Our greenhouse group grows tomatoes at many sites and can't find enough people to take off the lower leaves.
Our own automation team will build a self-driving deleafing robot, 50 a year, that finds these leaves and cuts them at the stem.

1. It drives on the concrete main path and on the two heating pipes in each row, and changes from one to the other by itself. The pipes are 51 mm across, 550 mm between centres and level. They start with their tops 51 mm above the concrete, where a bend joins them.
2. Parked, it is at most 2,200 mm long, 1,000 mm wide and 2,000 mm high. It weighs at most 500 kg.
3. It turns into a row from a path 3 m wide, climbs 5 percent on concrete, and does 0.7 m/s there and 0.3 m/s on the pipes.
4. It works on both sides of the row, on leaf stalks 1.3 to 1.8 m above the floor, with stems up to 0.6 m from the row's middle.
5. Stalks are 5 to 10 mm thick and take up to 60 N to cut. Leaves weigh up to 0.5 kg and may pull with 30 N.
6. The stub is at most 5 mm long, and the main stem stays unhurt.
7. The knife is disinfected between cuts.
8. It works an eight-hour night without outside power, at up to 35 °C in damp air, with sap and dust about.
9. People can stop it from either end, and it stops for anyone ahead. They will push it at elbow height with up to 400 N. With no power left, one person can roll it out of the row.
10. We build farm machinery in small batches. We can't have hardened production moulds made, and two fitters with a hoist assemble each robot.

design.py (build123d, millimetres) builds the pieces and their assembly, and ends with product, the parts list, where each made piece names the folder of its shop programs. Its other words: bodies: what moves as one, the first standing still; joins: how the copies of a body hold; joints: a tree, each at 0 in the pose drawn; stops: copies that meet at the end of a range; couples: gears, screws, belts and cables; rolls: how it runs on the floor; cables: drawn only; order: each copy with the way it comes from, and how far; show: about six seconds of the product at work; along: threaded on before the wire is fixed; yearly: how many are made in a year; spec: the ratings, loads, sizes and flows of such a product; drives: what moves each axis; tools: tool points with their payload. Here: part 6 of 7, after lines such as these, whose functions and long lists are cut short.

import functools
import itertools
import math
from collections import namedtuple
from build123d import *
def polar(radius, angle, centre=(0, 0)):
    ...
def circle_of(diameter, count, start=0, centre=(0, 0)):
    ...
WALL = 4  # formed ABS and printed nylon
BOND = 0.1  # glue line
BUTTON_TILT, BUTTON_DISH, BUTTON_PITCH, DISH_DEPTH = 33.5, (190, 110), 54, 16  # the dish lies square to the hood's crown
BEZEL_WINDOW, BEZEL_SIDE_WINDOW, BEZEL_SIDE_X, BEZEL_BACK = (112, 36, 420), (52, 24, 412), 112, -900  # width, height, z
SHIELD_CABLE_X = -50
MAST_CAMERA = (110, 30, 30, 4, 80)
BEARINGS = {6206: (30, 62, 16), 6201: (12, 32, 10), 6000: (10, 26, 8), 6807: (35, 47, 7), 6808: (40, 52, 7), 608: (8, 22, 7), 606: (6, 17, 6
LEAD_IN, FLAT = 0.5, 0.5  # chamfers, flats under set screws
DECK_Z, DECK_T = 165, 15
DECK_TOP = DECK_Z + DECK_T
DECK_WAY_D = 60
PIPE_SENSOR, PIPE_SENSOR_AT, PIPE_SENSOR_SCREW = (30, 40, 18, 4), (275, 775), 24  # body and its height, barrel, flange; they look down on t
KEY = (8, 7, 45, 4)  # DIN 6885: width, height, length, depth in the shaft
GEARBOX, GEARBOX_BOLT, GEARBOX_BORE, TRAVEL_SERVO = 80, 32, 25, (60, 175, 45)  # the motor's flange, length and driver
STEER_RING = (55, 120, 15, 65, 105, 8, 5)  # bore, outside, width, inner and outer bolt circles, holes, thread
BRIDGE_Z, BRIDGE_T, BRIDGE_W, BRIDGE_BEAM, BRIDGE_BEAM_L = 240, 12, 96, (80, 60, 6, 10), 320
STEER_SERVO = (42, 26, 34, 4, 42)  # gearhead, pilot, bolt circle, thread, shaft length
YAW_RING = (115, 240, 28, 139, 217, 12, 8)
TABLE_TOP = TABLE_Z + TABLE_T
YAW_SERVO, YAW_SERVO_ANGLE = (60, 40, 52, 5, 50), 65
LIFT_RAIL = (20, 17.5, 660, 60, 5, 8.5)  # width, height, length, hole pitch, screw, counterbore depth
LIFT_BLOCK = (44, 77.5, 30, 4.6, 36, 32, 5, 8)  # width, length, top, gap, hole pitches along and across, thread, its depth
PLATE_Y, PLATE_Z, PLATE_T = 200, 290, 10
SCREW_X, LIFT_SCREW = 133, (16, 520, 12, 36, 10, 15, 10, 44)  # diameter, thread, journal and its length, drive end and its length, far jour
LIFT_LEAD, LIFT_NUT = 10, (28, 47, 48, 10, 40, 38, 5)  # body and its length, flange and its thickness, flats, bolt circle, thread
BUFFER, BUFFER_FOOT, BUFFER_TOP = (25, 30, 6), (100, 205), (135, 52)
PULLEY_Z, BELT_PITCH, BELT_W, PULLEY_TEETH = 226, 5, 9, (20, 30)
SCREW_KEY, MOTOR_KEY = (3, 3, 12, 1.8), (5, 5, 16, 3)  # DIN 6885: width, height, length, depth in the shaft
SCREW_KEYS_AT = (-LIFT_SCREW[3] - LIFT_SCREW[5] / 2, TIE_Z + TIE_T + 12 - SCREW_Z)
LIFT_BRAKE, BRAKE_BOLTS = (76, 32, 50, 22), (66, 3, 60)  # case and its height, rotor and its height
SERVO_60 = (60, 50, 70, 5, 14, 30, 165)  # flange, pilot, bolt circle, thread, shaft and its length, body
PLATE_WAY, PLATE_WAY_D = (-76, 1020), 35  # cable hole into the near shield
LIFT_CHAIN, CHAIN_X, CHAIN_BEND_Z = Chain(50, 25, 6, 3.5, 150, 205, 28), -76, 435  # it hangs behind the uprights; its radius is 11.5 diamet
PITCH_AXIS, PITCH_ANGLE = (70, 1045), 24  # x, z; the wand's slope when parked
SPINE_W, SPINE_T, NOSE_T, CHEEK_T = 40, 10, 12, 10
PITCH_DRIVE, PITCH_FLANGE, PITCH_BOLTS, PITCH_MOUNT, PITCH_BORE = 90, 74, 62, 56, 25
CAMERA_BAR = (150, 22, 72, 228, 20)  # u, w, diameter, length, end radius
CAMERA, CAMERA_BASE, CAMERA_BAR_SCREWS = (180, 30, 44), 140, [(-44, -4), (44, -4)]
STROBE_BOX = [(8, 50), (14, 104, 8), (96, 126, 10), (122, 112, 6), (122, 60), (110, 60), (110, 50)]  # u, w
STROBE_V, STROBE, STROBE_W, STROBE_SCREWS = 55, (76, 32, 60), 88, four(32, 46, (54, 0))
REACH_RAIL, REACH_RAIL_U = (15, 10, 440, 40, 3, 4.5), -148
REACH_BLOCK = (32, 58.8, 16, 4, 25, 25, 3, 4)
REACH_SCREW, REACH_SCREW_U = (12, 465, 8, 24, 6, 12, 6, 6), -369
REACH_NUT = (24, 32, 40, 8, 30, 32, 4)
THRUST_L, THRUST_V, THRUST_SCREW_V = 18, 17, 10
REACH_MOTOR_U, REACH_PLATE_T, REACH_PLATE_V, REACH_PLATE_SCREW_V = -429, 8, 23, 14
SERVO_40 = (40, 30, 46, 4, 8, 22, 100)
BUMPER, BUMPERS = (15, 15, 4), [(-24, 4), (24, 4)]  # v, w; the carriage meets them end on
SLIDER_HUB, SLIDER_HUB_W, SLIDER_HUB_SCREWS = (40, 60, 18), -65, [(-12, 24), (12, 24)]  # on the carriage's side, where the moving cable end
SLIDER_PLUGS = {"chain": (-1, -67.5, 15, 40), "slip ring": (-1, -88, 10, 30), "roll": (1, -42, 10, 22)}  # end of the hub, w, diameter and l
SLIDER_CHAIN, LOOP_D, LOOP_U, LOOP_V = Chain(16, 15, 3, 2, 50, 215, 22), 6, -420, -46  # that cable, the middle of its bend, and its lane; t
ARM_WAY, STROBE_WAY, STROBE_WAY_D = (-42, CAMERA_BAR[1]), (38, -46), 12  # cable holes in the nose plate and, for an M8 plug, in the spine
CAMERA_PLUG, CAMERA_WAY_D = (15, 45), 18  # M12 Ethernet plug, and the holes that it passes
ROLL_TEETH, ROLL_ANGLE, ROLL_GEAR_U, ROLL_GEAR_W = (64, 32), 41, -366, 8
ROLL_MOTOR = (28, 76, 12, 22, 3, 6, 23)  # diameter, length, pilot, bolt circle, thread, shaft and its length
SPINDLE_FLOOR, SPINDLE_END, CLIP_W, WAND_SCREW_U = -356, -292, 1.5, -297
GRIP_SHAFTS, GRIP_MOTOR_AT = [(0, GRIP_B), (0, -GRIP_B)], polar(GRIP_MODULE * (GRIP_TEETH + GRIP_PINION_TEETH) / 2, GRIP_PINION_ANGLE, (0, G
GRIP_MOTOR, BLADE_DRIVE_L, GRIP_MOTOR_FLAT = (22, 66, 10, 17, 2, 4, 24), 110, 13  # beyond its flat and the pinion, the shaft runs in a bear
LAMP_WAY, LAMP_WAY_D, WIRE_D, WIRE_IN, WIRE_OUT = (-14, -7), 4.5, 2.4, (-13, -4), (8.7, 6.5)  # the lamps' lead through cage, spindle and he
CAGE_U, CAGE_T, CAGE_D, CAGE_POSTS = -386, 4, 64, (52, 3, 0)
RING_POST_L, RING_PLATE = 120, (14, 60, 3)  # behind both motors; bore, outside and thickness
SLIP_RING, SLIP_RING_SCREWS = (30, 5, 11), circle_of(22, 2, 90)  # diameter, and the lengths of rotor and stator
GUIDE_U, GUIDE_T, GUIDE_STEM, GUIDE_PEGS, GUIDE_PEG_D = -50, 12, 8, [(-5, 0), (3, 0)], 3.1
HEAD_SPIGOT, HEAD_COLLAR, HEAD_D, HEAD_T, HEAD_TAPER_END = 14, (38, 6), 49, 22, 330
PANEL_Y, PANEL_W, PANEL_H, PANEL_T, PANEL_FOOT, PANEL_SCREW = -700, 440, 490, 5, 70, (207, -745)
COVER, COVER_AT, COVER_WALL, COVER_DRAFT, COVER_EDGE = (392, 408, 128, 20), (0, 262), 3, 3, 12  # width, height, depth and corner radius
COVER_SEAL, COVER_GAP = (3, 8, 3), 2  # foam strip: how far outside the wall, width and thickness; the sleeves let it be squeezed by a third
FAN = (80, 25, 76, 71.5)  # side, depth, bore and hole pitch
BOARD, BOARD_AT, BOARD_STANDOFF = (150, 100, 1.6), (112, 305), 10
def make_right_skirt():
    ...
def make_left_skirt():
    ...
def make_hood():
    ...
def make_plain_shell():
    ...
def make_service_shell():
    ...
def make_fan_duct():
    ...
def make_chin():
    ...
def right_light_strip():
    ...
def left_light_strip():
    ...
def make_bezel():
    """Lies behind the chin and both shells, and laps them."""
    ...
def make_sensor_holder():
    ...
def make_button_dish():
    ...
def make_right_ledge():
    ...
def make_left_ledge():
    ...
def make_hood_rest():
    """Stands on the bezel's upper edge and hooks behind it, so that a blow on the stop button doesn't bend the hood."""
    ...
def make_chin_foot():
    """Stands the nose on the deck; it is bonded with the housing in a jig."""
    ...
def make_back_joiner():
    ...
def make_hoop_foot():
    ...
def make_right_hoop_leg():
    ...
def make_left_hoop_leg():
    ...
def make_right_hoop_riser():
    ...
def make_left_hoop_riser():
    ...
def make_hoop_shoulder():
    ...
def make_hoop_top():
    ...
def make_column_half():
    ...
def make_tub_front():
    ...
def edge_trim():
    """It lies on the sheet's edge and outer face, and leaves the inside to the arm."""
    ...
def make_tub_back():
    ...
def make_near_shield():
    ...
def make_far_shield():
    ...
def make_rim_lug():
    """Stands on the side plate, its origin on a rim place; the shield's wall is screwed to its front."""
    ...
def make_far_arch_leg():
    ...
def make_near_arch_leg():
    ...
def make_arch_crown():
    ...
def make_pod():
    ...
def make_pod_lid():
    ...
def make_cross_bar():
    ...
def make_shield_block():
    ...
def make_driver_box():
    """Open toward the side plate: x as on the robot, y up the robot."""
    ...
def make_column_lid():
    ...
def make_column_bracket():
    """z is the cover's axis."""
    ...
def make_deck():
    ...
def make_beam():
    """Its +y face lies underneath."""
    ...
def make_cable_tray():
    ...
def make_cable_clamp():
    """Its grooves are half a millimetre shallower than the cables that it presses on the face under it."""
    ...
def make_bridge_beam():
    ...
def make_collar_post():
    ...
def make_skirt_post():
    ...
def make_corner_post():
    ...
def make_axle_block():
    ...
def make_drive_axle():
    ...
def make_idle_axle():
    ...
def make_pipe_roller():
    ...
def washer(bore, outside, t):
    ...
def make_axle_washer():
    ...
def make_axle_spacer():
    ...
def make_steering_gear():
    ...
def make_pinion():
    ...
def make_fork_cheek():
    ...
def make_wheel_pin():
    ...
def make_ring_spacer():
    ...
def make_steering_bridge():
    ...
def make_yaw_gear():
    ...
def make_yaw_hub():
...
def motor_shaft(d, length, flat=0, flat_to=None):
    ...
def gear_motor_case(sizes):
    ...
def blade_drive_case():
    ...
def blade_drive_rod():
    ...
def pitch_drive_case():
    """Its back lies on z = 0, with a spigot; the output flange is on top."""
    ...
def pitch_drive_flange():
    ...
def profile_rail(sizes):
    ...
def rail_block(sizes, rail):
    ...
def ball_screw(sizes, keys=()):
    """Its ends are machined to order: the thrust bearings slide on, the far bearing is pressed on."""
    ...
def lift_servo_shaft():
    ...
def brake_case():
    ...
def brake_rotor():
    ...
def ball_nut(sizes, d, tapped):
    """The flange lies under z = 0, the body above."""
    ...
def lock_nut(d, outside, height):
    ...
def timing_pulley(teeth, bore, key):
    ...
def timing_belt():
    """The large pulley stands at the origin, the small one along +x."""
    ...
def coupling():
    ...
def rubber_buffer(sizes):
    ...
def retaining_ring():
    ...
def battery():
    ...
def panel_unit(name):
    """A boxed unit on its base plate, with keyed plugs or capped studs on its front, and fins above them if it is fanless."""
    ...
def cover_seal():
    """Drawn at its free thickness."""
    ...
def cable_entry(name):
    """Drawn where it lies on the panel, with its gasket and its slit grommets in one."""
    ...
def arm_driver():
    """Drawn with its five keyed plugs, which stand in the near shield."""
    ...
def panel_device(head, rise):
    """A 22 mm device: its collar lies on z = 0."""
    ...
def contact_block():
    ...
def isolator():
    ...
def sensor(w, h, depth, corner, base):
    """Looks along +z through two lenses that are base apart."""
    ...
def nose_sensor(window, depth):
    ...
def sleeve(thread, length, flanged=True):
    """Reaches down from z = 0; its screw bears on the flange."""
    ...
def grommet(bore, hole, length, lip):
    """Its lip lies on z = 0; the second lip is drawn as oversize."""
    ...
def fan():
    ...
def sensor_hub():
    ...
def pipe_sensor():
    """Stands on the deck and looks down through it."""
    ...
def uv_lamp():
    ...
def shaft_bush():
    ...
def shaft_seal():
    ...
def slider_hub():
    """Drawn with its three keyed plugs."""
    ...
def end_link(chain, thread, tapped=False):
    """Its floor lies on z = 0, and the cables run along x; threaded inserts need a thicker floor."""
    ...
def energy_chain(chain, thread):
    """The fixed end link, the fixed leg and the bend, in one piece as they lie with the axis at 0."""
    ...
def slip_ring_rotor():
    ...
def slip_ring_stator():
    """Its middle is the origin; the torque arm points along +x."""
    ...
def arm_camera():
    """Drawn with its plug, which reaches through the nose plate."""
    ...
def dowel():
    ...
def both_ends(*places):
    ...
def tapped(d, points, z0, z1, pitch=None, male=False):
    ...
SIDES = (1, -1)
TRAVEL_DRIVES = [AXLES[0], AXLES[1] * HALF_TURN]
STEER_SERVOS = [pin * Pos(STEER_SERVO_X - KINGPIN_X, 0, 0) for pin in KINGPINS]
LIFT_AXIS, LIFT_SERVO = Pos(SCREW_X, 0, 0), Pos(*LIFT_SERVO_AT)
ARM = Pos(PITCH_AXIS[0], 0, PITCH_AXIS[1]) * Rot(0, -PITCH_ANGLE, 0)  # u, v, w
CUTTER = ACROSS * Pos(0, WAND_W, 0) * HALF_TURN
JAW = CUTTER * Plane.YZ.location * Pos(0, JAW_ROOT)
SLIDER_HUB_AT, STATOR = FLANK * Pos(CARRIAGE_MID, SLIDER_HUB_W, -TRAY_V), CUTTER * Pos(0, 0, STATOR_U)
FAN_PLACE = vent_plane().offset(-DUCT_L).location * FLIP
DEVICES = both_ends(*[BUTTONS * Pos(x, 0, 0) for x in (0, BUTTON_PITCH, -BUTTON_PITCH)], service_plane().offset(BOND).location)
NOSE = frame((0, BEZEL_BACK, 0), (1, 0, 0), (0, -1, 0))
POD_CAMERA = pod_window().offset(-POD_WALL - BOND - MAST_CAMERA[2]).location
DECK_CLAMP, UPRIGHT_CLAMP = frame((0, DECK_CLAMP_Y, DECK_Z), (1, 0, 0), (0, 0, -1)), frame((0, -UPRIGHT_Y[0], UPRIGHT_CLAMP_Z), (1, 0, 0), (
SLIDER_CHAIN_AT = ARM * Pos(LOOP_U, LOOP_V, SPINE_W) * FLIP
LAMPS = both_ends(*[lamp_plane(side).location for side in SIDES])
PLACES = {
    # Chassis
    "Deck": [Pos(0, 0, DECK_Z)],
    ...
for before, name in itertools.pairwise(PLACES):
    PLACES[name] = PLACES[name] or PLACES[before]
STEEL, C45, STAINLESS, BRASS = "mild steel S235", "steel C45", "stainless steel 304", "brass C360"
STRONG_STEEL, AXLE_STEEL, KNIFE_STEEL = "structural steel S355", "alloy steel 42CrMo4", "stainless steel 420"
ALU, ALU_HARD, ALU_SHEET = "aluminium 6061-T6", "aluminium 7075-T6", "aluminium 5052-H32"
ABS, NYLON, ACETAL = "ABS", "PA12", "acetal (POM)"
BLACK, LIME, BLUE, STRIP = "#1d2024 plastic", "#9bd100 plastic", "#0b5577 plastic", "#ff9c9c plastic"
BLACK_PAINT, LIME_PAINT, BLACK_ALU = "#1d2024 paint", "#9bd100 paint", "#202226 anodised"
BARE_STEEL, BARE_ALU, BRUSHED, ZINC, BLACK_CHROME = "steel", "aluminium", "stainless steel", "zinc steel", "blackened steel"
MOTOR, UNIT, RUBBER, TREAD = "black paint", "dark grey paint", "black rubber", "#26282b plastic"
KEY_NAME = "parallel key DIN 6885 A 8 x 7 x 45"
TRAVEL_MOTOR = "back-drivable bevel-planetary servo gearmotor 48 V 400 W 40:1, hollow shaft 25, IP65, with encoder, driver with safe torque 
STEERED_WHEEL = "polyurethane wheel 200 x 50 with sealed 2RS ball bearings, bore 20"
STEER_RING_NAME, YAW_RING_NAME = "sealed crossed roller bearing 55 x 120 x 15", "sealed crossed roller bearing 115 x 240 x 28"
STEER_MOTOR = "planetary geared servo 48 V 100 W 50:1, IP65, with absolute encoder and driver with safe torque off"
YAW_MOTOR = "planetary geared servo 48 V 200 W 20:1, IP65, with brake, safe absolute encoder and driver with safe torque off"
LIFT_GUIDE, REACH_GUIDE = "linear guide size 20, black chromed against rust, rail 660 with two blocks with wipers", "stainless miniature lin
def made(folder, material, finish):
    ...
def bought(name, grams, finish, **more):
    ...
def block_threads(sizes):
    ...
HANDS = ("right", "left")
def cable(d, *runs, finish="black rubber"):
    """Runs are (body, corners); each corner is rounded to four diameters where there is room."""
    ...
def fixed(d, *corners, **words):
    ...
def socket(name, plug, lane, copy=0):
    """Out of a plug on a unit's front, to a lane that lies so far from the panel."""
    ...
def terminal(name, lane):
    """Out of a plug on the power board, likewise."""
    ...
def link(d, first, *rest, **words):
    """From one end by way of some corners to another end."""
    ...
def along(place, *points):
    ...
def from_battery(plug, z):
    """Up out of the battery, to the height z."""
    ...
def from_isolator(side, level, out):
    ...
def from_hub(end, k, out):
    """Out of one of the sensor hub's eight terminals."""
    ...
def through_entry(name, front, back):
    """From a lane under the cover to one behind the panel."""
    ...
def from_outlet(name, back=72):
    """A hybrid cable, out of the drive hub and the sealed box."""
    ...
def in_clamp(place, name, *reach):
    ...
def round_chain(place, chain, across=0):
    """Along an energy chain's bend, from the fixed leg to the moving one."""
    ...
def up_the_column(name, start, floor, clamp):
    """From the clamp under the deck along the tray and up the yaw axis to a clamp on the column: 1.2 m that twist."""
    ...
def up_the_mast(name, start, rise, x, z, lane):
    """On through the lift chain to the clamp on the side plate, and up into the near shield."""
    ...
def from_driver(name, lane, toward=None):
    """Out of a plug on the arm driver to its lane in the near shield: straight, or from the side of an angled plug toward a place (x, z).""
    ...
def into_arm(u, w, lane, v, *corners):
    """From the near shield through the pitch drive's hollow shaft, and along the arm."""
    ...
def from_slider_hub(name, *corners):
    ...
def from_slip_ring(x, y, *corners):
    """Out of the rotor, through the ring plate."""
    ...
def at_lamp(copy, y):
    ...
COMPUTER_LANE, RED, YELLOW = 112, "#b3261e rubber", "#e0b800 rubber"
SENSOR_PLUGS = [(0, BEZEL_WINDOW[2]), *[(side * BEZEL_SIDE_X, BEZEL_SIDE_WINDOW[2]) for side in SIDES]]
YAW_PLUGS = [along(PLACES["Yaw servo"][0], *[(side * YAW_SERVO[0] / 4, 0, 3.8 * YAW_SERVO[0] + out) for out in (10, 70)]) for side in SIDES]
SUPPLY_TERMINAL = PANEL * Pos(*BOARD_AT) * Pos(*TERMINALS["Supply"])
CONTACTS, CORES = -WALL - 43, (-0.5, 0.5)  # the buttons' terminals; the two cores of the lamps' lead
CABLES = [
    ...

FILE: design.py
    link(11, from_battery("minus", 690), (17, 482, 690), (17, 469, 250), (17, 469, 130), (58, 360, 140), (58, -400, 140), (53, -500, 126), (53, -500, 300), (90, -552, 390), from_isolator(-1, -1, 46)),
    link(11, from_isolator(1, 1, 46), (122, -600, 400), *through_entry("plus", 100, 90)[::-1], socket("Main fuse", "plus", 100), finish=RED),
    link(11, from_isolator(-1, 1, 46), (152, -600, 400), *through_entry("minus", 100, 90)[::-1], socket("Main fuse", "minus", 100)),
    link(11, socket("Main fuse", "drives", 116), socket("Contactor", "lower", 116), finish=RED),
    link(11, socket("Contactor", "upper", 115), socket("Contactor", "upper", 115, 1), finish=RED),
    link(11, socket("Contactor", "lower", 116, 1), socket("Drive hub", "plus", 116), finish=RED),
    link(11, socket("Main fuse", "return", 104), socket("Drive hub", "minus", 104)),
    link(5, socket("Drive hub", "resistor", 82), socket("Brake resistor", "lead", 82)),
    link(14, along(DEVICES[7], (0, 19, -32), (0, 210, -32)), from_battery("charge", 690), finish=RED),
    link(8, socket("Main fuse", "converter", 100), socket("Converter", "in", 100), finish=RED),
    link(7, socket("Converter", "out", 82), *along(SUPPLY_TERMINAL, (0, 96, 82), (0, 96, 23)), along(SUPPLY_TERMINAL, (0, 5, 23))),
    link(4, terminal("Precharge", 96), socket("Contactor", "tap", 96), finish=RED),
    link(6, terminal("Safety", 96), socket("Safety controller", "supply", 96)),
    link(6, terminal("Computer", 70), *through_entry("computer supply", 70, COMPUTER_LANE), socket("Computer", "supply", COMPUTER_LANE)),
    link(4, terminal("Router", 50), (60, -760, 548), (-20, -760, 552), *through_entry("router supply", 60, 54), socket("Router", "supply", 54)),
    link(5, socket("Router", "computer", 124), (40, -576, 480), socket("Computer", "router", 124)),
    link(6, socket("Drive hub", "bus", 90), *through_entry("bus", 90, 40), (-110, -660, 320), (30, -588, 310), socket("Computer", "bus", COMPUTER_LANE)),
    link(5, socket("Safety controller", "router", 104), *through_entry("router link", 104, 54), socket("Router", "safety", 54)),
    link(5, from_battery("data", 660), (-14, 470, 660), (-14, 470, 150), (-46, 400, 150), (-46, -440, 150), (-52, -494, 150), (-52, -494, 300), (-90, -580, 320), socket("Computer", "battery", COMPUTER_LANE)),
    link(3, along(FAN_PLACE, (0, FAN[0] / 2, 12), (0, 100, 12)), (60, -588, 540), socket("Computer", "fan", COMPUTER_LANE)),
    link(5, socket("Safety controller", "coil 1", 126), socket("Contactor", "coil", 126), finish=YELLOW),
    link(5, socket("Safety controller", "coil 2", 96), socket("Contactor", "coil", 96, 1), finish=YELLOW),
    *[link(5, socket("Safety controller", name, 96), (x, PANEL_Y - 96, z), socket("Drive hub", name, 96), finish=YELLOW) for name, x, z in (("torque off", -84, 522), ("brakes", -64, 530))],
    link(5, socket("Safety controller", "near stop", 106), *through_entry("near stop", 106, 40), (-25, -660, 692), (0, -770, 692), along(DEVICES[0], (0, 19, -36), (0, 44, -36)), finish=YELLOW),
    link(5, socket("Safety controller", "far stop", 94), *through_entry("far stop", 94, 140), (-38, -540, 380), (-38, -488, 300), (-38, -488, 136), (-32, -380, 130), (-30, -280, 88), (-30, 380, 88), (-8, 490, 88), (-8, 490, 230), (-32, 506, 320), (-32, 506, 640),
         along(DEVICES[4], (0, 0, CONTACTS), (0, 0, -85)), finish=YELLOW),
    *[fixed(3, *along(DEVICES[k], (side * 10, 0, -36), (side * (BUTTON_PITCH - 10), 0, -36))) for k in (0, 4) for side in SIDES],
    link(5, socket("Safety controller", "near nose", 124), *through_entry("near nose", 124, 50), (20, -650, 692), (100, -730, 692), (100, -852, 668), from_hub(0, 1, 22), finish=YELLOW),
    link(5, socket("Safety controller", "far nose", 114), *through_entry("far nose", 114, 140), (10, -540, 400), (28, -488, 300), (28, -488, 136), (32, -380, 130), (32, -280, 88), (30, 380, 88), (8, 490, 88), (8, 490, 230), (100, 520, 400), (100, 520, 640), (100, 846, 640),
         from_hub(1, 1, 32), finish=YELLOW),
    *[link(3, from_hub(end, k, 12 + 2 * k), along(both_ends()[end] * NOSE, (x, z, 0), (x, z, -34 - 2 * k))) for end in (0, 1) for k, (x, z) in zip((0, 3, 2), SENSOR_PLUGS)],
    *[link(3, from_hub(k // 2, 5 - k % 2, 24), along(lamp, (0, 0, BOND), (0, 0, -45))) for k, lamp in enumerate(LAMPS)],
    *[link(3, from_hub(end, 7 - k, 26), *along(both_ends()[end], (side * 130, -848, 300), (side * 200, -844, 244)), along(both_ends()[end] * Pos(side * PIPE_SENSOR_AT[0], -PIPE_SENSOR_AT[1], DECK_TOP), (0, 0, PIPE_SENSOR[1]), (0, 0, 64)))
      for end in (0, 1) for k, side in enumerate(SIDES)],
    *[link(12, from_outlet(hand + " travel"), (x, y, 276), (x, y, 100), (side * 46, -400, 100), (side * 46, 500, 100), (side * 30, 600, 100), (side * 30, 876, 100), along(at, (GEARBOX / 2 + 185, 0, -25), (266, 0, -25)))
      for hand, side, at, x, y in zip(HANDS, SIDES, TRAVEL_DRIVES, (44, -52), (-526, -518))],
    *[link(9, from_outlet(hand + " steering", 54), *corners, along(servo, *[(STEER_SERVO[0] / 4, 0, BRIDGE_Z + BRIDGE_T + 3.8 * STEER_SERVO[0] + out) for out in (10, 60)]))
      for hand, servo, corners in zip(HANDS, STEER_SERVOS, ([(90, -646, 310), (160, -670, 316), (160, -670, 472)], [(-158, -646, 472)]))],
    cable(14, *up_the_column("Lift", [*from_outlet("Lift"), (-34, -524, 276), (-34, -524, 140)], 93, UPRIGHT_CLAMP), ("column", [*in_clamp(UPRIGHT_CLAMP, "Lift", 90), (56, 40, 600), *YAW_PLUGS[1][::-1]])),
    cable(14, ("column", [*YAW_PLUGS[0], (80, 40, 556), *along(LIFT_SERVO, (0, 140, 409), (0, 44, 409))])),
    cable(5, ("column", along(LIFT_SERVO, (0, -12, TABLE_TOP + SERVO_60[6]), (0, -12, 470), (0, -26, 560), (0, -26, 836)) + along(LIFT_AXIS, (*polar(LIFT_BRAKE[0] / 2, 245), 836)))),
    cable(13, *up_the_mast("Mast", [*from_outlet("Mast"), (-19, -512, 276), (-19, -512, 128)], -160, 6, -5, 252), ("turret", from_driver("mast", 252, PLATE_WAY))),
    cable(6, *up_the_mast("Mast camera", [*socket("Computer", "mast camera", COMPUTER_LANE), (-30, -570, 326), (14, -512, 320), (14, -512, 148)], -130, -6, 10, 238),
          ("turret", [(-90, -238, 1120), (SHIELD_CABLE_X, -234, 1260), (SHIELD_CABLE_X, -234, 1410), (6, -156, 1600), (6, -156, 1640), (0, -96, 1756), (0, 0, 1756), (0, 0, 1690), *along(POD_CAMERA, (0, 0, -24), (0, 0, 0))])),
    cable(6, *up_the_mast("Arm camera", [*socket("Computer", "arm camera", COMPUTER_LANE), (0, -560, 340), (21, -502, 330), (21, -502, 148)], -145, -10, -4, 228), ("turret", [(-46, -228, 990), (30, -228, 1085)]),
          *into_arm(2, 7, 228, -40, (44, -40, ARM_WAY[1]), (70, *ARM_WAY), (CAMERA_BAR[0] + 22 - CAMERA[2] - CAMERA_PLUG[1], *ARM_WAY))),
    cable(9, ("turret", [*from_driver("pitch", 238, PLATE_WAY), *[(PLATE_WAY[0] + 5, y, PLATE_WAY[1] + 9) for y in (-238, -170)], (PITCH_AXIS[0] - PITCH_DRIVE / 2 + 3, -170, PITCH_AXIS[1])])),
    cable(7, ("turret", from_driver("reach", 238, PITCH_AXIS)), *into_arm(-5.5, 3.5, 238, -41, (-50, -38, 33), (-90, -28, 34), (-440, -28, 34), (-472, -28, 0), (REACH_MOTOR_U - SERVO_40[6] + 27, -28, 0))),
    cable(4, ("turret", from_driver("strobe", 254)), *into_arm(8, 1, 254, STROBE_WAY[1], (*STROBE_WAY, 1), (*STROBE_WAY, 64), *[(u, -26, STROBE_W) for u in (34, STROBE_BOX[3][0] - STROBE[2] - 6)])),
    cable(LOOP_D, ("turret", from_driver("slider", 257)), *into_arm(0, -5.5, 257, LOOP_V, (-70, LOOP_V, 8), (-130, LOOP_V, SPINE_W - SLIDER_CHAIN.height / 2)), ("arm", round_chain(SLIDER_CHAIN_AT, SLIDER_CHAIN)), ("slider", from_slider_hub("chain"))),
    cable(4, ("slider", along(ARM, (CARRIAGE_MID + SLIDER_HUB[0] / 2 + 16, LOOP_V + 5, SLIDER_PLUGS["roll"][1]), (-278, ROLL_MOTOR_AT[0] - ROLL_MOTOR[0] / 2 + 2, ROLL_MOTOR_AT[1])))),
    cable(5, ("slider", [*from_slider_hub("slip ring", (-470, LOOP_V, SLIDER_PLUGS["slip ring"][1])), *along(STATOR, *[(*polar(radius, 45), 0) for radius in (42, SLIP_RING[0] / 2)])])),
    cable(3, ("wand", from_slip_ring(4.5, 0, (4.5, 0, CAGE_U - BLADE_DRIVE_L)))),
    cable(3, ("wand", from_slip_ring(-3.5, 2.5, (-3.5, 2.5, -492), (*GRIP_MOTOR_AT, -468), (*GRIP_MOTOR_AT, CAGE_U - GRIP_MOTOR[1])))),
    *[cable(1, ("wand", from_slip_ring(-3, e - 3, (-3, e - 3, -496), (LAMP_WAY[0], LAMP_WAY[1] + e, -470)) + along(CUTTER * Pos(0, e), (*LAMP_WAY, CAGE_U + 8), (*WIRE_IN, ROLL_GEAR_U - 6), (*WIRE_IN, SPINDLE_FLOOR + 20),
            *[(WIRE_IN[0] + 3, WIRE_IN[1], GUIDE_U + u) for u in (-20, 30)], (*WIRE_OUT, HEAD_START - 20), (*WIRE_OUT, HEAD_AT + 12)) + [at_lamp(1, -1 - e)])) for e in CORES],
    *[cable(1, ("wand", [at_lamp(1, e + 1), *along(JAW * Pos(-e, 2 * e), (4.4, -45, HEAD_T / 2 - 3.1), (7.5, -45, JAW_OUT + 4.9)), at_lamp(0, -e)])) for e in CORES],
]

if __name__ == "__main__":
    assembly = Compound(children=[
        *[at * make_deck() for at in PLACES["Deck"]],  # Deck
        *[at * make_beam() for at in PLACES["Beam"]],  # Beam
        *[at * make_bridge_beam() for at in PLACES["Bridge beam"]],  # Bridge beam
        *[at * make_collar_post() for at in PLACES["Collar post"]],  # Collar post
        *[at * make_skirt_post() for at in PLACES["Skirt post"]],  # Skirt post
        *[at * make_corner_post() for at in PLACES["Corner post"]],  # Corner post
        *[at * grommet(DECK_WAY_D - 4, DECK_WAY_D, DECK_T, 2) for at in PLACES["Deck grommet"]],  # Deck grommet
        *[at * make_cable_tray() for at in PLACES["Cable tray"]],  # Cable tray
        *[at * button_screw(5, 8) for at in PLACES["Tray screw"]],  # Tray screw
        *[at * make_cable_clamp() for at in PLACES["Cable clamp"]],  # Cable clamp
        *[at * cap_screw(4, 25) for at in PLACES["Clamp screw"]],  # Clamp screw
        *[at * pipe_sensor() for at in PLACES["Pipe sensor"]],  # Pipe sensor
        *[at * cap_screw(4, 12) for at in PLACES["Pipe sensor screw"]],  # Pipe sensor screw
        *[at * make_axle_block() for at in PLACES["Axle block"]],  # Axle block
        *[at * sunk_screw(8, 30) for at in PLACES["Axle block screw"]],  # Axle block screw
        *[at * inner_ring(6206) for at in PLACES["Wheel-side bearing inner"]],  # Wheel-side bearing inner
        *[at * outer_ring(6206) for at in PLACES["Wheel-side bearing outer"]],  # Wheel-side bearing outer
        *[at * inner_ring(6206) for at in PLACES["Drive-side bearing inner"]],  # Drive-side bearing inner
        *[at * outer_ring(6206) for at in PLACES["Drive-side bearing outer"]],  # Drive-side bearing outer
        *[at * make_axle_spacer() for at in PLACES["Axle spacer"]],  # Axle spacer
        *[at * make_drive_axle() for at in PLACES["Drive axle"]],  # Drive axle
        *[at * make_idle_axle() for at in PLACES["Idle axle"]],  # Idle axle
        *[at * parallel_key() for at in PLACES["Roller key"]],  # Roller key
        *[at * parallel_key() for at in PLACES["Wheel key"]],  # Wheel key
        *[at * parallel_key(KEY, GEARBOX_BORE) for at in PLACES["Drive key"]],  # Drive key
        *[at * make_pipe_roller() for at in PLACES["Pipe roller"]],  # Pipe roller
        *[at * floor_wheel(True) for at in PLACES["Drive wheel"]],  # Drive wheel
        *[at * travel_drive_case() for at in PLACES["Travel drive"]],  # Travel drive
        *[at * travel_drive_output() for at in PLACES["Travel drive output"]],  # Travel drive output
        *[at * brake_release() for at in PLACES["Brake release"]],  # Brake release
        *[at * cap_screw(6, 90) for at in PLACES["Travel drive screw"]],  # Travel drive screw
        *[at * make_axle_washer() for at in PLACES["Axle washer"]],  # Axle washer
        *[at * cap_screw(8, 16) for at in PLACES["Axle screw"]],  # Axle screw
        *[at * make_steering_gear() for at in PLACES["Steering gear"]],  # Steering gear

        *[at * make_fork_cheek() for at in PLACES["Fork cheek"]],  # Fork cheek
        *[at * sunk_screw(6, 25) for at in PLACES["Fork screw"]],  # Fork screw
        *[at * floor_wheel(False) for at in PLACES["Steered wheel"]],  # Steered wheel
        *[at * wheel_bearings() for at in PLACES["Steered wheel bearings"]],  # Steered wheel bearings
        *[at * make_wheel_pin() for at in PLACES["Wheel pin"]],  # Wheel pin
        *[at * cap_screw(10, 25) for at in PLACES["Wheel pin screw"]],  # Wheel pin screw
        *[at * slewing_inner(STEER_RING) for at in PLACES["Steering ring inner"]],  # Steering ring inner
        *[at * slewing_outer(STEER_RING) for at in PLACES["Steering ring outer"]],  # Steering ring outer
        *[at * cap_screw(5, 20) for at in PLACES["Steering gear screw"]],  # Steering gear screw
        *[at * make_ring_spacer() for at in PLACES["Ring spacer"]],  # Ring spacer
        *[at * make_steering_bridge() for at in PLACES["Steering bridge"]],  # Steering bridge
        *[at * cap_screw(5, 25) for at in PLACES["Steering ring screw"]],  # Steering ring screw
        *[at * cap_screw(6, 20) for at in PLACES["Bridge screw"]],  # Bridge screw
        *[at * geared_servo_case(STEER_SERVO) for at in PLACES["Steering servo"]],  # Steering servo
        *[at * keyed_shaft(STEER_SERVO[4]) for at in PLACES["Steering servo shaft"]],  # Steering servo shaft
        *[at * cap_screw(4, 20) for at in PLACES["Steering servo screw"]],  # Steering servo screw
        *[at * make_pinion() for at in PLACES["Pinion"]],  # Pinion
        *[at * set_screw(4, 8) for at in PLACES["Pinion screw"]],  # Pinion screw
        *[at * slewing_inner(YAW_RING) for at in PLACES["Yaw ring inner"]],  # Yaw ring inner
        *[at * slewing_outer(YAW_RING) for at in PLACES["Yaw ring outer"]],  # Yaw ring outer
        *[at * make_yaw_gear() for at in PLACES["Yaw gear"]],  # Yaw gear
        *[at * sunk_screw(8, 50) for at in PLACES["Yaw gear screw"]],  # Yaw gear screw
        *[at * make_yaw_hub() for at in PLACES["Yaw hub"]],  # Yaw hub
        *[at * make_turntable() for at in PLACES["Turntable"]],  # Turntable
        *[at * cap_screw(8, 70) for at in PLACES["Turntable screw"]],  # Turntable screw
        *[at * geared_servo_case(YAW_SERVO) for at in PLACES["Yaw servo"]],  # Yaw servo
        *[at * keyed_shaft(YAW_SERVO[4]) for at in PLACES["Yaw servo shaft"]],  # Yaw servo shaft
        *[at * cap_screw(5, 20) for at in PLACES["Yaw servo screw"]],  # Yaw servo screw
        *[at * make_upright() for at in PLACES["Upright"]],  # Upright
        *[at * cap_screw(8, 30) for at in PLACES["Upright screw"]],  # Upright screw
        *[at * profile_rail(LIFT_RAIL) for at in PLACES["Lift rail"]],  # Lift rail
        *[at * rail_block(LIFT_BLOCK, LIFT_RAIL) for at in PLACES["Lift block"]],  # Lift block
        *[at * cap_screw(5, 20) for at in PLACES["Lift rail screw"]],  # Lift rail screw
        *[at * ball_screw(LIFT_SCREW, SCREW_KEYS_AT) for at in PLACES["Lift screw"]],  # Lift screw
        *[at * parallel_key(SCREW_KEY, LIFT_SCREW[4]) for at in PLACES["Screw key"]],  # Screw key
        *[at * ball_nut(LIFT_NUT, LIFT_SCREW[0], True) for at in PLACES["Lift nut"]],  # Lift nut
        *[at * cap_screw(5, 50) for at in PLACES["Lift nut screw"]],  # Lift nut screw
        *[at * make_screw_housing() for at in PLACES["Screw housing"]],  # Screw housing
        *[at * cap_screw(5, 20) for at in PLACES["Screw housing screw"]],  # Screw housing screw
        *[at * inner_ring(6201) for at in PLACES["Lift thrust bearing inner"]],  # Lift thrust bearing inner
        *[at * outer_ring(6201) for at in PLACES["Lift thrust bearing outer"]],  # Lift thrust bearing outer
        *[at * lock_nut(12, 22, 12) for at in PLACES["Lift lock nut"]],  # Lift lock nut
        *[at * servo_case(SERVO_60) for at in PLACES["Lift servo"]],  # Lift servo
        *[at * lift_servo_shaft() for at in PLACES["Lift servo shaft"]],  # Lift servo shaft
        *[at * make_nut_plate() for at in PLACES["Nut plate"]],  # Nut plate
        *[at * cap_screw(5, 25) for at in PLACES["Lift servo screw"]],  # Lift servo screw
        *[at * timing_pulley(PULLEY_TEETH[0], SERVO_60[4], MOTOR_KEY) for at in PLACES["Motor pulley"]],  # Motor pulley
        *[at * timing_pulley(PULLEY_TEETH[1], LIFT_SCREW[4], SCREW_KEY) for at in PLACES["Screw pulley"]],  # Screw pulley
        *[at * set_screw(4, 6) for at in PLACES["Pulley screw"]],  # Pulley screw
        *[at * timing_belt() for at in PLACES["Lift belt"]],  # Lift belt
        *[at * make_tie_plate() for at in PLACES["Tie plate"]],  # Tie plate
        *[at * cap_screw(8, 45) for at in PLACES["Tie screw"]],  # Tie screw
        *[at * inner_ring(6000) for at in PLACES["Lift top bearing inner"]],  # Lift top bearing inner
        *[at * outer_ring(6000) for at in PLACES["Lift top bearing outer"]],  # Lift top bearing outer
        *[at * brake_case() for at in PLACES["Lift brake"]],  # Lift brake
        *[at * brake_rotor() for at in PLACES["Lift brake rotor"]],  # Lift brake rotor
        *[at * cap_screw(4, 35) for at in PLACES["Lift brake screw"]],  # Lift brake screw
        *[at * rubber_buffer(BUFFER) for at in PLACES["Lift buffer"]],  # Lift buffer
        *[at * make_carriage_bar() for at in PLACES["Carriage bar"]],  # Carriage bar
        *[at * dowel() for at in PLACES["Dowel"]],  # Dowel
        *[at * make_drive_side_plate() for at in PLACES["Drive side plate"]],  # Drive side plate
        *[at * make_side_plate() for at in PLACES["Side plate"]],  # Side plate
        *[at * cap_screw(5, 12) for at in PLACES["Lift block screw"]],  # Lift block screw
        *[at * button_screw(8, 20) for at in PLACES["Carriage bar screw"]],  # Carriage bar screw
        *[at * make_chain_support() for at in PLACES["Chain support"]],  # Chain support
        *[at * cap_screw(4, 12) for at in PLACES["Chain support screw"]],  # Chain support screw
        *[at * energy_chain(LIFT_CHAIN, 4) for at in PLACES["Lift chain"]],  # Lift chain
        *[at * end_link(LIFT_CHAIN, 4) for at in PLACES["Lift chain end"]],  # Lift chain end
        *[at * sunk_screw(4, 10) for at in PLACES["Lift chain screw"]],  # Lift chain screw
        *[at * pitch_drive_case() for at in PLACES["Pitch drive"]],  # Pitch drive
        *[at * pitch_drive_flange() for at in PLACES["Pitch drive flange"]],  # Pitch drive flange
        *[at * cap_screw(5, 20) for at in PLACES["Pitch flange screw"]],  # Pitch flange screw
        *[at * make_trunnion() for at in PLACES["Trunnion"]],  # Trunnion
        *[at * inner_ring(6807) for at in PLACES["Pitch bearing inner"]],  # Pitch bearing inner
        *[at * outer_ring(6807) for at in PLACES["Pitch bearing outer"]],  # Pitch bearing outer
        *[at * make_bearing_cap() for at in PLACES["Bearing cap"]],  # Bearing cap
        *[at * cap_screw(4, 12) for at in PLACES["Bearing cap screw"]],  # Bearing cap screw
        *[at * cap_screw(6, 20) for at in PLACES["Pitch mount screw"]],  # Pitch mount screw
        *[at * cap_screw(6, 16) for at in PLACES["Trunnion screw"]],  # Trunnion screw
        *[at * grommet(PLATE_WAY_D - 3, PLATE_WAY_D, PLATE_T, 2) for at in PLACES["Plate grommet"]],  # Plate grommet
        *[at * arm_driver() for at in PLACES["Arm driver"]],  # Arm driver
        *[at * cap_screw(4, 12) for at in PLACES["Arm driver screw"]],  # Arm driver screw
        *[at * make_driver_box() for at in PLACES["Driver box"]],  # Driver box
        *[at * tapping_screw(4.8, 25) for at in PLACES["Driver box screw"]],  # Driver box screw
        *[at * make_cross_bar() for at in PLACES["Cross bar"]],  # Cross bar
        *[at * button_screw(5, 12) for at in PLACES["Cross bar screw"]],  # Cross bar screw
        *[at * make_tub_front() for at in PLACES["Tub front"]],  # Tub front
        *[at * make_tub_back() for at in PLACES["Tub back"]],  # Tub back
        *[at * sunk_screw(4, 12) for at in PLACES["Tub screw"]],  # Tub screw
        *[at * edge_trim() for at in PLACES["Edge trim"]],  # Edge trim
        *[at * make_near_shield() for at in PLACES["Near shield"]],  # Near shield
        *[at * make_far_shield() for at in PLACES["Far shield"]],  # Far shield
        *[at * make_shield_block() for at in PLACES["Shield block"]],  # Shield block
        *[at * tapping_screw(4.8, 25) for at in PLACES["Shield screw"]],  # Shield screw
        *[at * make_rim_lug() for at in PLACES["Rim lug"]],  # Rim lug
        *[at * cap_screw(4, 12) for at in PLACES["Rim lug screw"]],  # Rim lug screw
        *[at * tapping_screw(4.8, 13) for at in PLACES["Rim screw"]],  # Rim screw
        *[at * make_near_arch_leg() for at in PLACES["Near arch leg"]],  # Near arch leg
        *[at * make_far_arch_leg() for at in PLACES["Far arch leg"]],  # Far arch leg
        *[at * sleeve(6, 10) for at in PLACES["Arch sleeve"]],  # Arch sleeve
        *[at * cap_screw(6, 20) for at in PLACES["Arch screw"]],  # Arch screw
        *[at * make_arch_crown() for at in PLACES["Arch crown"]],  # Arch crown
        *[at * make_pod() for at in PLACES["Pod"]],  # Pod
        *[at * tapping_screw(4.8, 19) for at in PLACES["Pod screw"]],  # Pod screw
        *[at * make_pod_lid() for at in PLACES["Pod lid"]],  # Pod lid
        *[at * tapping_screw(2.9, 13) for at in PLACES["Pod lid screw"]],  # Pod lid screw
        *[at * sensor(*MAST_CAMERA) for at in PLACES["Mast camera"]],  # Mast camera
        *[at * make_spine() for at in PLACES["Spine"]],  # Spine
        *[at * make_near_arm_side() for at in PLACES["Near arm side"]],  # Near arm side
        *[at * make_far_arm_side() for at in PLACES["Far arm side"]],  # Far arm side
        *[at * button_screw(5, 12) for at in PLACES["Arm side screw"]],  # Arm side screw
        *[at * make_pitch_cheek() for at in PLACES["Pitch cheek"]],  # Pitch cheek
        *[at * make_bearing_cheek() for at in PLACES["Bearing cheek"]],  # Bearing cheek
        *[at * cap_screw(5, 20) for at in PLACES["Pitch cheek screw"]],  # Pitch cheek screw
        *[at * make_nose_plate() for at in PLACES["Nose plate"]],  # Nose plate
        *[at * cap_screw(5, 20) for at in PLACES["Nose plate screw"]],  # Nose plate screw
        *[at * make_nose_bush() for at in PLACES["Nose bush"]],  # Nose bush
        *[at * cap_screw(3, 12) for at in PLACES["Nose bush screw"]],  # Nose bush screw
        *[at * make_tail_cap() for at in PLACES["Tail cap"]],  # Tail cap
        *[at * cap_screw(4, 16) for at in PLACES["Tail cap screw"]],  # Tail cap screw
        *[at * make_camera_bar() for at in PLACES["Camera bar"]],  # Camera bar
        *[at * arm_camera() for at in PLACES["Arm camera"]],  # Arm camera
        *[at * tapping_screw(4.8, 25) for at in PLACES["Camera bar screw"]],  # Camera bar screw
        *[at * make_strobe_box() for at in PLACES["Strobe box"]],  # Strobe box
        *[at * sensor(*STROBE, 2, 36) for at in PLACES["Strobe"]],  # Strobe
        *[at * tapping_screw(2.9, 19) for at in PLACES["Strobe box screw"]],  # Strobe box screw
        *[at * profile_rail(REACH_RAIL) for at in PLACES["Reach rail"]],  # Reach rail
        *[at * rail_block(REACH_BLOCK, REACH_RAIL) for at in PLACES["Reach block"]],  # Reach block
        *[at * cap_screw(3, 12) for at in PLACES["Reach rail screw"]],  # Reach rail screw
        *[at * rubber_buffer(BUMPER) for at in PLACES["Reach bumper"]],  # Reach bumper
        *[at * standoff(BUMPER_POST, 8, 4) for at in PLACES["Bumper post"]],  # Bumper post
        *[at * energy_chain(SLIDER_CHAIN, 3) for at in PLACES["Slider chain"]],  # Slider chain
        *[at * end_link(SLIDER_CHAIN, 3, tapped=True) for at in PLACES["Slider chain end"]],  # Slider chain end
        *[at * button_screw(3, 8) for at in PLACES["Slider chain screw"]],  # Slider chain screw
        *[at * cap_screw(3, 8) for at in PLACES["Slider tray screw"]],  # Slider tray screw
        *[at * make_saddle() for at in PLACES["Saddle"]],  # Saddle
        *[at * sunk_screw(3, 8) for at in PLACES["Reach block screw"]],  # Reach block screw
        *[at * cap_screw(4, 12) for at in PLACES["Saddle screw"]],  # Saddle screw
        *[at * make_carriage() for at in PLACES["Carriage"]],  # Carriage
        *[at * make_slider_tray() for at in PLACES["Slider tray"]],  # Slider tray
        *[at * slider_hub() for at in PLACES["Slider hub"]],  # Slider hub
        *[at * cap_screw(3, 25) for at in PLACES["Slider hub screw"]],  # Slider hub screw
        *[at * ball_screw(REACH_SCREW) for at in PLACES["Reach screw"]],  # Reach screw
        *[at * ball_nut(REACH_NUT, REACH_SCREW[0], False) for at in PLACES["Reach nut"]],  # Reach nut
        *[at * cap_screw(4, 16) for at in PLACES["Reach nut screw"]],  # Reach nut screw
        *[at * make_thrust_block() for at in PLACES["Thrust block"]],  # Thrust block
        *[at * cap_screw(5, 20) for at in PLACES["Thrust block screw"]],  # Thrust block screw
        *[at * inner_ring(608) for at in PLACES["Reach thrust bearing inner"]],  # Reach thrust bearing inner
        *[at * outer_ring(608) for at in PLACES["Reach thrust bearing outer"]],  # Reach thrust bearing outer
        *[at * washer(8.1, 12, THRUST_L - 2 * BEARINGS[608][2]) for at in PLACES["Reach spacer"]],  # Reach spacer
        *[at * lock_nut(8, 14, 6) for at in PLACES["Reach lock nut"]],  # Reach lock nut
        *[at * inner_ring(606) for at in PLACES["Reach nose bearing inner"]],  # Reach nose bearing inner
        *[at * outer_ring(606) for at in PLACES["Reach nose bearing outer"]],  # Reach nose bearing outer
        *[at * coupling() for at in PLACES["Coupling"]],  # Coupling
        *[at * make_reach_motor_plate() for at in PLACES["Reach motor plate"]],  # Reach motor plate
        *[at * cap_screw(4, 20) for at in PLACES["Motor plate screw"]],  # Motor plate screw
        *[at * servo_case(SERVO_40) for at in PLACES["Reach servo"]],  # Reach servo
        *[at * motor_shaft(*SERVO_40[4:6]) for at in PLACES["Reach servo shaft"]],  # Reach servo shaft
        *[at * cap_screw(4, 12) for at in PLACES["Reach servo screw"]],  # Reach servo screw
        *[at * make_spindle() for at in PLACES["Spindle"]],  # Spindle
        *[at * inner_ring(6808) for at in PLACES["Roll bearing inner"]],  # Roll bearing inner
        *[at * outer_ring(6808) for at in PLACES["Roll bearing outer"]],  # Roll bearing outer
        *[at * retaining_ring() for at in PLACES["Retaining ring"]],  # Retaining ring
        *[at * gear_motor_case(ROLL_MOTOR) for at in PLACES["Roll motor"]],  # Roll motor
        *[at * motor_shaft(*ROLL_MOTOR[5:], FLAT) for at in PLACES["Roll motor shaft"]],  # Roll motor shaft
        *[at * cap_screw(3, 10) for at in PLACES["Roll motor screw"]],  # Roll motor screw
        *[at * make_roll_pinion() for at in PLACES["Roll pinion"]],  # Roll pinion
        *[at * set_screw(3, 5) for at in PLACES["Roll pinion screw"]],  # Roll pinion screw
        *[at * make_wand_tube() for at in PLACES["Wand tube"]],  # Wand tube
        *[at * button_screw(3, 5) for at in PLACES["Wand screw"]],  # Wand screw
        *[at * shaft_bush() for at in PLACES["Spindle bush"]],  # Spindle bush
        *[at * make_shaft_guide() for at in PLACES["Shaft guide"]],  # Shaft guide
        *[at * make_cutter_head() for at in PLACES["Cutter head"]],  # Cutter head
        *[at * shaft_bush() for at in PLACES["Head bush"]],  # Head bush
        *[at * shaft_seal() for at in PLACES["Head seal"]],  # Head seal
        *[at * button_screw(3, 6) for at in PLACES["Head screw"]],  # Head screw
        *[at * make_grip_shaft() for at in PLACES["Grip shaft"]],  # Grip shaft
        *[at * make_grip_gear() for at in PLACES["Grip gear"]],  # Grip gear
        *[at * make_grip_pinion() for at in PLACES["Grip pinion"]],  # Grip pinion
        *[at * inner_ring(684) for at in PLACES["Grip bearing inner"]],  # Grip bearing inner
        *[at * outer_ring(684) for at in PLACES["Grip bearing outer"]],  # Grip bearing outer
        *[at * set_screw(3, 4) for at in PLACES["Grip gear screw"]],  # Grip gear screw
        *[at * make_roller_core() for at in PLACES["Roller core"]],  # Roller core
        *[at * make_grip_roller() for at in PLACES["Grip roller"]],  # Grip roller
        *[at * make_jaw_end() for at in PLACES["Jaw end"]],  # Jaw end
        *[at * standoff(ROLL_GEAR_U - CAGE_U - CAGE_T, 6) for at in PLACES["Cage post"]],  # Cage post
        *[at * make_cage_plate() for at in PLACES["Cage plate"]],  # Cage plate
        *[at * standoff(RING_POST_L, 10) for at in PLACES["Ring post"]],  # Ring post
        *[at * make_ring_plate() for at in PLACES["Ring plate"]],  # Ring plate
        *[at * cap_screw(3, 8) for at in PLACES["Cage screw"]],  # Cage screw
        *[at * slip_ring_rotor() for at in PLACES["Slip ring rotor"]],  # Slip ring rotor
        *[at * slip_ring_stator() for at in PLACES["Slip ring"]],  # Slip ring
        *[at * cap_screw(3, 6) for at in PLACES["Slip ring screw"]],  # Slip ring screw
        *[at * sunk_screw(3, 8) for at in PLACES["Torque arm screw"]],  # Torque arm screw
        *[at * gear_motor_case(GRIP_MOTOR) for at in PLACES["Grip motor"]],  # Grip motor
        *[at * motor_shaft(*GRIP_MOTOR[5:], FLAT, GRIP_MOTOR_FLAT) for at in PLACES["Grip motor shaft"]],  # Grip motor shaft
        *[at * blade_drive_case() for at in PLACES["Blade drive"]],  # Blade drive
        *[at * blade_drive_rod() for at in PLACES["Blade drive rod"]],  # Blade drive rod
        *[at * cap_screw(2, 8) for at in PLACES["Cage motor screw"]],  # Cage motor screw
        *[at * make_push_rod() for at in PLACES["Push rod"]],  # Push rod
        *[at * make_cutter_cheek() for at in PLACES["Cutter cheek"]],  # Cutter cheek
        *[at * make_blade() for at in PLACES["Blade"]],  # Blade
        *[at * cap_screw(2.5, 5) for at in PLACES["Blade screw"]],  # Blade screw
        *[at * make_blade_guard() for at in PLACES["Blade guard"]],  # Blade guard
        *[at * grommet(3, LAMP_WAY_D, CAGE_T, 0.8) for at in PLACES["Cage grommet"]],  # Cage grommet
        *[at * uv_lamp() for at in PLACES["UV lamp"]],  # UV lamp
        *[at * button_screw(3, 12) for at in PLACES["Guard screw"]],  # Guard screw
        *[at * button_screw(3, 8) for at in PLACES["Cutter cheek screw"]],  # Cutter cheek screw
        *[at * battery() for at in PLACES["Battery"]],  # Battery
        *[at * cap_screw(8, 16) for at in PLACES["Battery screw"]],  # Battery screw
        *[at * make_control_panel() for at in PLACES["Control panel"]],  # Control panel
        *[at * cap_screw(8, 16) for at in PLACES["Panel screw"]],  # Panel screw
        *[at * panel_unit("Computer") for at in PLACES["Computer"]],  # Computer
        *[at * panel_unit("Converter") for at in PLACES["Converter"]],  # Converter
        *[at * panel_unit("Safety controller") for at in PLACES["Safety controller"]],  # Safety controller
        *[at * panel_unit("Contactor") for at in PLACES["Contactor"]],  # Contactor
        *[at * panel_unit("Main fuse") for at in PLACES["Main fuse"]],  # Main fuse
        *[at * panel_unit("Drive hub") for at in PLACES["Drive hub"]],  # Drive hub
        *[at * panel_unit("Router") for at in PLACES["Router"]],  # Router
        *[at * panel_unit("Brake resistor") for at in PLACES["Brake resistor"]],  # Brake resistor
        *[at * cap_screw(4, 8) for at in PLACES["Unit screw"]],  # Unit screw
        *[at * make_fan_duct() for at in PLACES["Fan duct"]],  # Fan duct
        *[at * fan() for at in PLACES["Fan"]],  # Fan
        *[at * tapping_screw(4.2, 32) for at in PLACES["Fan screw"]],  # Fan screw
        *[at * standoff(BOARD_STANDOFF, 4) for at in PLACES["Board post"]],  # Board post
        *[at * make_power_board() for at in PLACES["Power board"]],  # Power board
        *[at * cap_screw(3, 6) for at in PLACES["Board screw"]],  # Board screw
        *[at * cable_entry("Drive entry") for at in PLACES["Drive entry"]],  # Drive entry
        *[at * cable_entry("Battery entry") for at in PLACES["Battery entry"]],  # Battery entry
        *[at * cable_entry("Signal entry") for at in PLACES["Signal entry"]],  # Signal entry
        *[at * cap_screw(4, 20) for at in PLACES["Entry screw"]],  # Entry screw
        *[at * cover_seal() for at in PLACES["Cover seal"]],  # Cover seal
        *[at * make_panel_cover() for at in PLACES["Panel cover"]],  # Panel cover
        *[at * sleeve(5, COVER_WALL + COVER_GAP) for at in PLACES["Cover sleeve"]],  # Cover sleeve
        *[at * cap_screw(5, 12) for at in PLACES["Cover screw"]],  # Cover screw
        *[at * make_column_half() for at in PLACES["Column half"]],  # Column half
        *[at * make_column_lid() for at in PLACES["Column lid"]],  # Column lid
        *[at * make_column_bracket() for at in PLACES["Column bracket"]],  # Column bracket
        *[at * sleeve(6, 12) for at in PLACES["Column sleeve"]],  # Column sleeve
        *[at * cap_screw(6, 20) for at in PLACES["Column screw"]],  # Column screw
        *[at * make_right_skirt() for at in PLACES["Right skirt"]],  # Right skirt
        *[at * make_left_skirt() for at in PLACES["Left skirt"]],  # Left skirt
        *[at * sleeve(8, WALL) for at in PLACES["Skirt sleeve"]],  # Skirt sleeve
        *[at * sleeve(8, WALL, False) for at in PLACES["Collar sleeve"]],  # Collar sleeve
        *[at * button_screw(8, 20) for at in PLACES["Skirt screw"]],  # Skirt screw
        *[at * make_hoop_foot() for at in PLACES["Hoop foot"]],  # Hoop foot
        *[at * make_right_hoop_leg() for at in PLACES["Right hoop leg"]],  # Right hoop leg
        *[at * make_left_hoop_leg() for at in PLACES["Left hoop leg"]],  # Left hoop leg
        *[at * make_right_hoop_riser() for at in PLACES["Right hoop riser"]],  # Right hoop riser
        *[at * make_left_hoop_riser() for at in PLACES["Left hoop riser"]],  # Left hoop riser
        *[at * make_hoop_shoulder() for at in PLACES["Hoop shoulder"]],  # Hoop shoulder
        *[at * make_hoop_top() for at in PLACES["Hoop top"]],  # Hoop top
        *[at * make_right_ledge() for at in PLACES["Right ledge"]],  # Right ledge
        *[at * make_left_ledge() for at in PLACES["Left ledge"]],  # Left ledge
        *[at * sleeve(8, 10) for at in PLACES["Ledge sleeve"]],  # Ledge sleeve
        *[at * cap_screw(8, 40) for at in PLACES["Collar screw"]],  # Collar screw
        *[at * make_service_shell() for at in PLACES["Service shell"]],  # Service shell
        *[at * make_plain_shell() for at in PLACES["Plain shell"]],  # Plain shell
        *[at * make_back_joiner() for at in PLACES["Back joiner"]],  # Back joiner
        *[at * make_chin() for at in PLACES["Chin"]],  # Chin
        *[at * make_chin_foot() for at in PLACES["Chin foot"]],  # Chin foot
        *[at * make_bezel() for at in PLACES["Bezel"]],  # Bezel
        *[at * make_sensor_holder() for at in PLACES["Sensor holder"]],  # Sensor holder
        *[at * tapping_screw(2.9, 13) for at in PLACES["Sensor screw"]],  # Sensor screw
        *[at * nose_sensor(BEZEL_WINDOW, 50) for at in PLACES["Nose scanner"]],  # Nose scanner
        *[at * sensor_hub() for at in PLACES["Sensor hub"]],  # Sensor hub
        *[at * nose_sensor(BEZEL_SIDE_WINDOW, 24) for at in PLACES["Corner sensor"]],  # Corner sensor
        *[at * right_light_strip() for at in PLACES["Right light strip"]],  # Right light strip
        *[at * left_light_strip() for at in PLACES["Left light strip"]],  # Left light strip
        *[at * make_hood() for at in PLACES["Hood"]],  # Hood
        *[at * make_hood_rest() for at in PLACES["Hood rest"]],  # Hood rest
        *[at * tapping_screw(4.8, 19) for at in PLACES["Hood screw"]],  # Hood screw
        *[at * make_button_dish() for at in PLACES["Button dish"]],  # Button dish
        *[at * panel_device(40, 32) for at in PLACES["Stop button"]],  # Stop button
        *[at * panel_device(29.5, 13) for at in PLACES["Start button"]],  # Start button
        *[at * panel_device(29.5, 13) for at in PLACES["Reset button"]],  # Reset button
        *[at * contact_block() for at in PLACES["Contact block"]],  # Contact block
        *[at * panel_device(29.5, 22) for at in PLACES["Isolator knob"]],  # Isolator knob
        *[at * isolator() for at in PLACES["Isolator"]],  # Isolator
        *[at * panel_device(29.5, 16) for at in PLACES["Charge socket"]],  # Charge socket
        *[at * contact_block() for at in PLACES["Socket terminals"]],  # Socket terminals
    ])

product = {
    "name": "Greenhouse tomato deleafing robot",
    "yearly": 50,
    "pieces": {
        "Deck": made("deck", STEEL, BLACK_PAINT),
        "Beam": made("beam", STEEL, BLACK_PAINT),
        "Bridge beam": made("bridge_beam", STEEL, BLACK_PAINT),
        "Collar post": made("collar_post", STEEL, BLACK_PAINT),
        "Skirt post": made("skirt_post", STEEL, BLACK_PAINT),
        "Corner post": made("corner_post", STEEL, BLACK_PAINT),
        "Deck grommet": bought("grommet 56 for a 60 hole", 9, RUBBER, material="rubber"),
        "Cable tray": made("cable_tray", ALU_SHEET, BARE_ALU),
        "Tray screw": {"bought": "ISO7380 M5x8"},
        "Cable clamp": made("cable_clamp", NYLON, BLACK),
        "Clamp screw": {"bought": "ISO4762 M4x25"},
        "Pipe sensor": bought("laser distance sensor 24 V 1 W, 30 to 300 mm", 70, UNIT),
        "Pipe sensor screw": {"bought": "ISO4762 M4x12"},
        "Axle block": made("axle_block", ALU, BARE_ALU),
        "Axle block screw": {"bought": "ISO10642 M8x30"},
        "Wheel-side bearing inner": {"bought": "BEARING 6206-2RS"},
        "Wheel-side bearing outer": {"bought": "BEARING 6206-2RS"},
        "Drive-side bearing inner": {"bought": "BEARING 6206-2RS"},
        "Drive-side bearing outer": {"bought": "BEARING 6206-2RS"},
        "Axle spacer": made("axle_spacer", STEEL, ZINC),
        "Drive axle": made("drive_axle", AXLE_STEEL, ZINC),
        "Idle axle": made("idle_axle", C45, ZINC),
        "Roller key": bought(KEY_NAME, 19, BARE_STEEL),
        "Wheel key": bought(KEY_NAME, 19, BARE_STEEL),
        "Drive key": bought(KEY_NAME, 19, BARE_STEEL),
        "Pipe roller": made("pipe_roller", C45, ZINC),
        "Drive wheel": bought("polyurethane wheel 200 x 50 on an iron centre, keyed bore 30", 3600, TREAD),
        "Travel drive": bought(TRAVEL_MOTOR, 5200, MOTOR),
        "Travel drive output": bought(TRAVEL_MOTOR, 450, BARE_STEEL),
        "Brake release": bought(TRAVEL_MOTOR, 110, ZINC),
        "Travel drive screw": {"bought": "ISO4762 M6x90"},
        "Axle washer": made("axle_washer", STAINLESS, BRUSHED),
        "Axle screw": {"bought": "ISO4762 M8x16"},
        "Steering gear": made("steering_gear", C45, ZINC),
        "Fork cheek": made("fork_cheek", STEEL, ZINC),
        "Fork screw": {"bought": "ISO10642 M6x25"},
        "Steered wheel": bought(STEERED_WHEEL, 3500, TREAD),
        "Steered wheel bearings": bought(STEERED_WHEEL, 260, BARE_STEEL),
        "Wheel pin": made("wheel_pin", C45, ZINC),
        "Wheel pin screw": {"bought": "ISO4762 M10x25"},
        "Steering ring inner": bought(STEER_RING_NAME, 369, BARE_STEEL, threads=tapped(5, circle_of(STEER_RING[3], STEER_RING[5]), 0, STEER_RING[2])),
        "Steering ring outer": bought(STEER_RING_NAME, 631, BARE_STEEL),
        "Steering gear screw": {"bought": "ISO4762 M5x20"},
        "Ring spacer": made("ring_spacer", C45, ZINC),
        "Steering bridge": made("steering_bridge", STRONG_STEEL, ZINC),
        "Steering ring screw": {"bought": "ISO4762 M5x25"},
        "Bridge screw": {"bought": "ISO4762 M6x20"},
        "Steering servo": bought(STEER_MOTOR, 1350, MOTOR, threads=tapped(4, circle_of(STEER_SERVO[2], 4, 45), 0, 10)),
        "Steering servo shaft": bought(STEER_MOTOR, 60, BARE_STEEL),
        "Steering servo screw": {"bought": "ISO4762 M4x20"},
        "Pinion": made("pinion", C45, ZINC),
        "Pinion screw": {"bought": "ISO4026 M4x8"},
        "Yaw ring inner": bought(YAW_RING_NAME, 2300, BARE_STEEL, threads=tapped(8, circle_of(YAW_RING[3], YAW_RING[5]), 0, YAW_RING[2])),
        "Yaw ring outer": bought(YAW_RING_NAME, 3600, BARE_STEEL),
        "Yaw gear": made("yaw_gear", C45, ZINC),
        "Yaw gear screw": {"bought": "ISO10642 M8x50"},
        "Yaw hub": made("yaw_hub", ALU, BARE_ALU),
        "Turntable": made("turntable", STEEL, ZINC),
        "Turntable screw": {"bought": "ISO4762 M8x70"},
        "Yaw servo": bought(YAW_MOTOR, 2900, MOTOR, threads=tapped(5, circle_of(YAW_SERVO[2], 4, 45), 0, 12.5)),
        "Yaw servo shaft": bought(YAW_MOTOR, 70, BARE_STEEL),
        "Yaw servo screw": {"bought": "ISO4762 M5x20"},
        "Upright": made("upright", ALU, BLACK_ALU),
        "Upright screw": {"bought": "ISO4762 M8x30"},
        "Lift rail": bought(LIFT_GUIDE, 1460, BLACK_CHROME),
        "Lift block": bought(LIFT_GUIDE, 300, BARE_STEEL, threads=block_threads(LIFT_BLOCK)),
        "Lift rail screw": {"bought": "ISO4762 M5x20"},
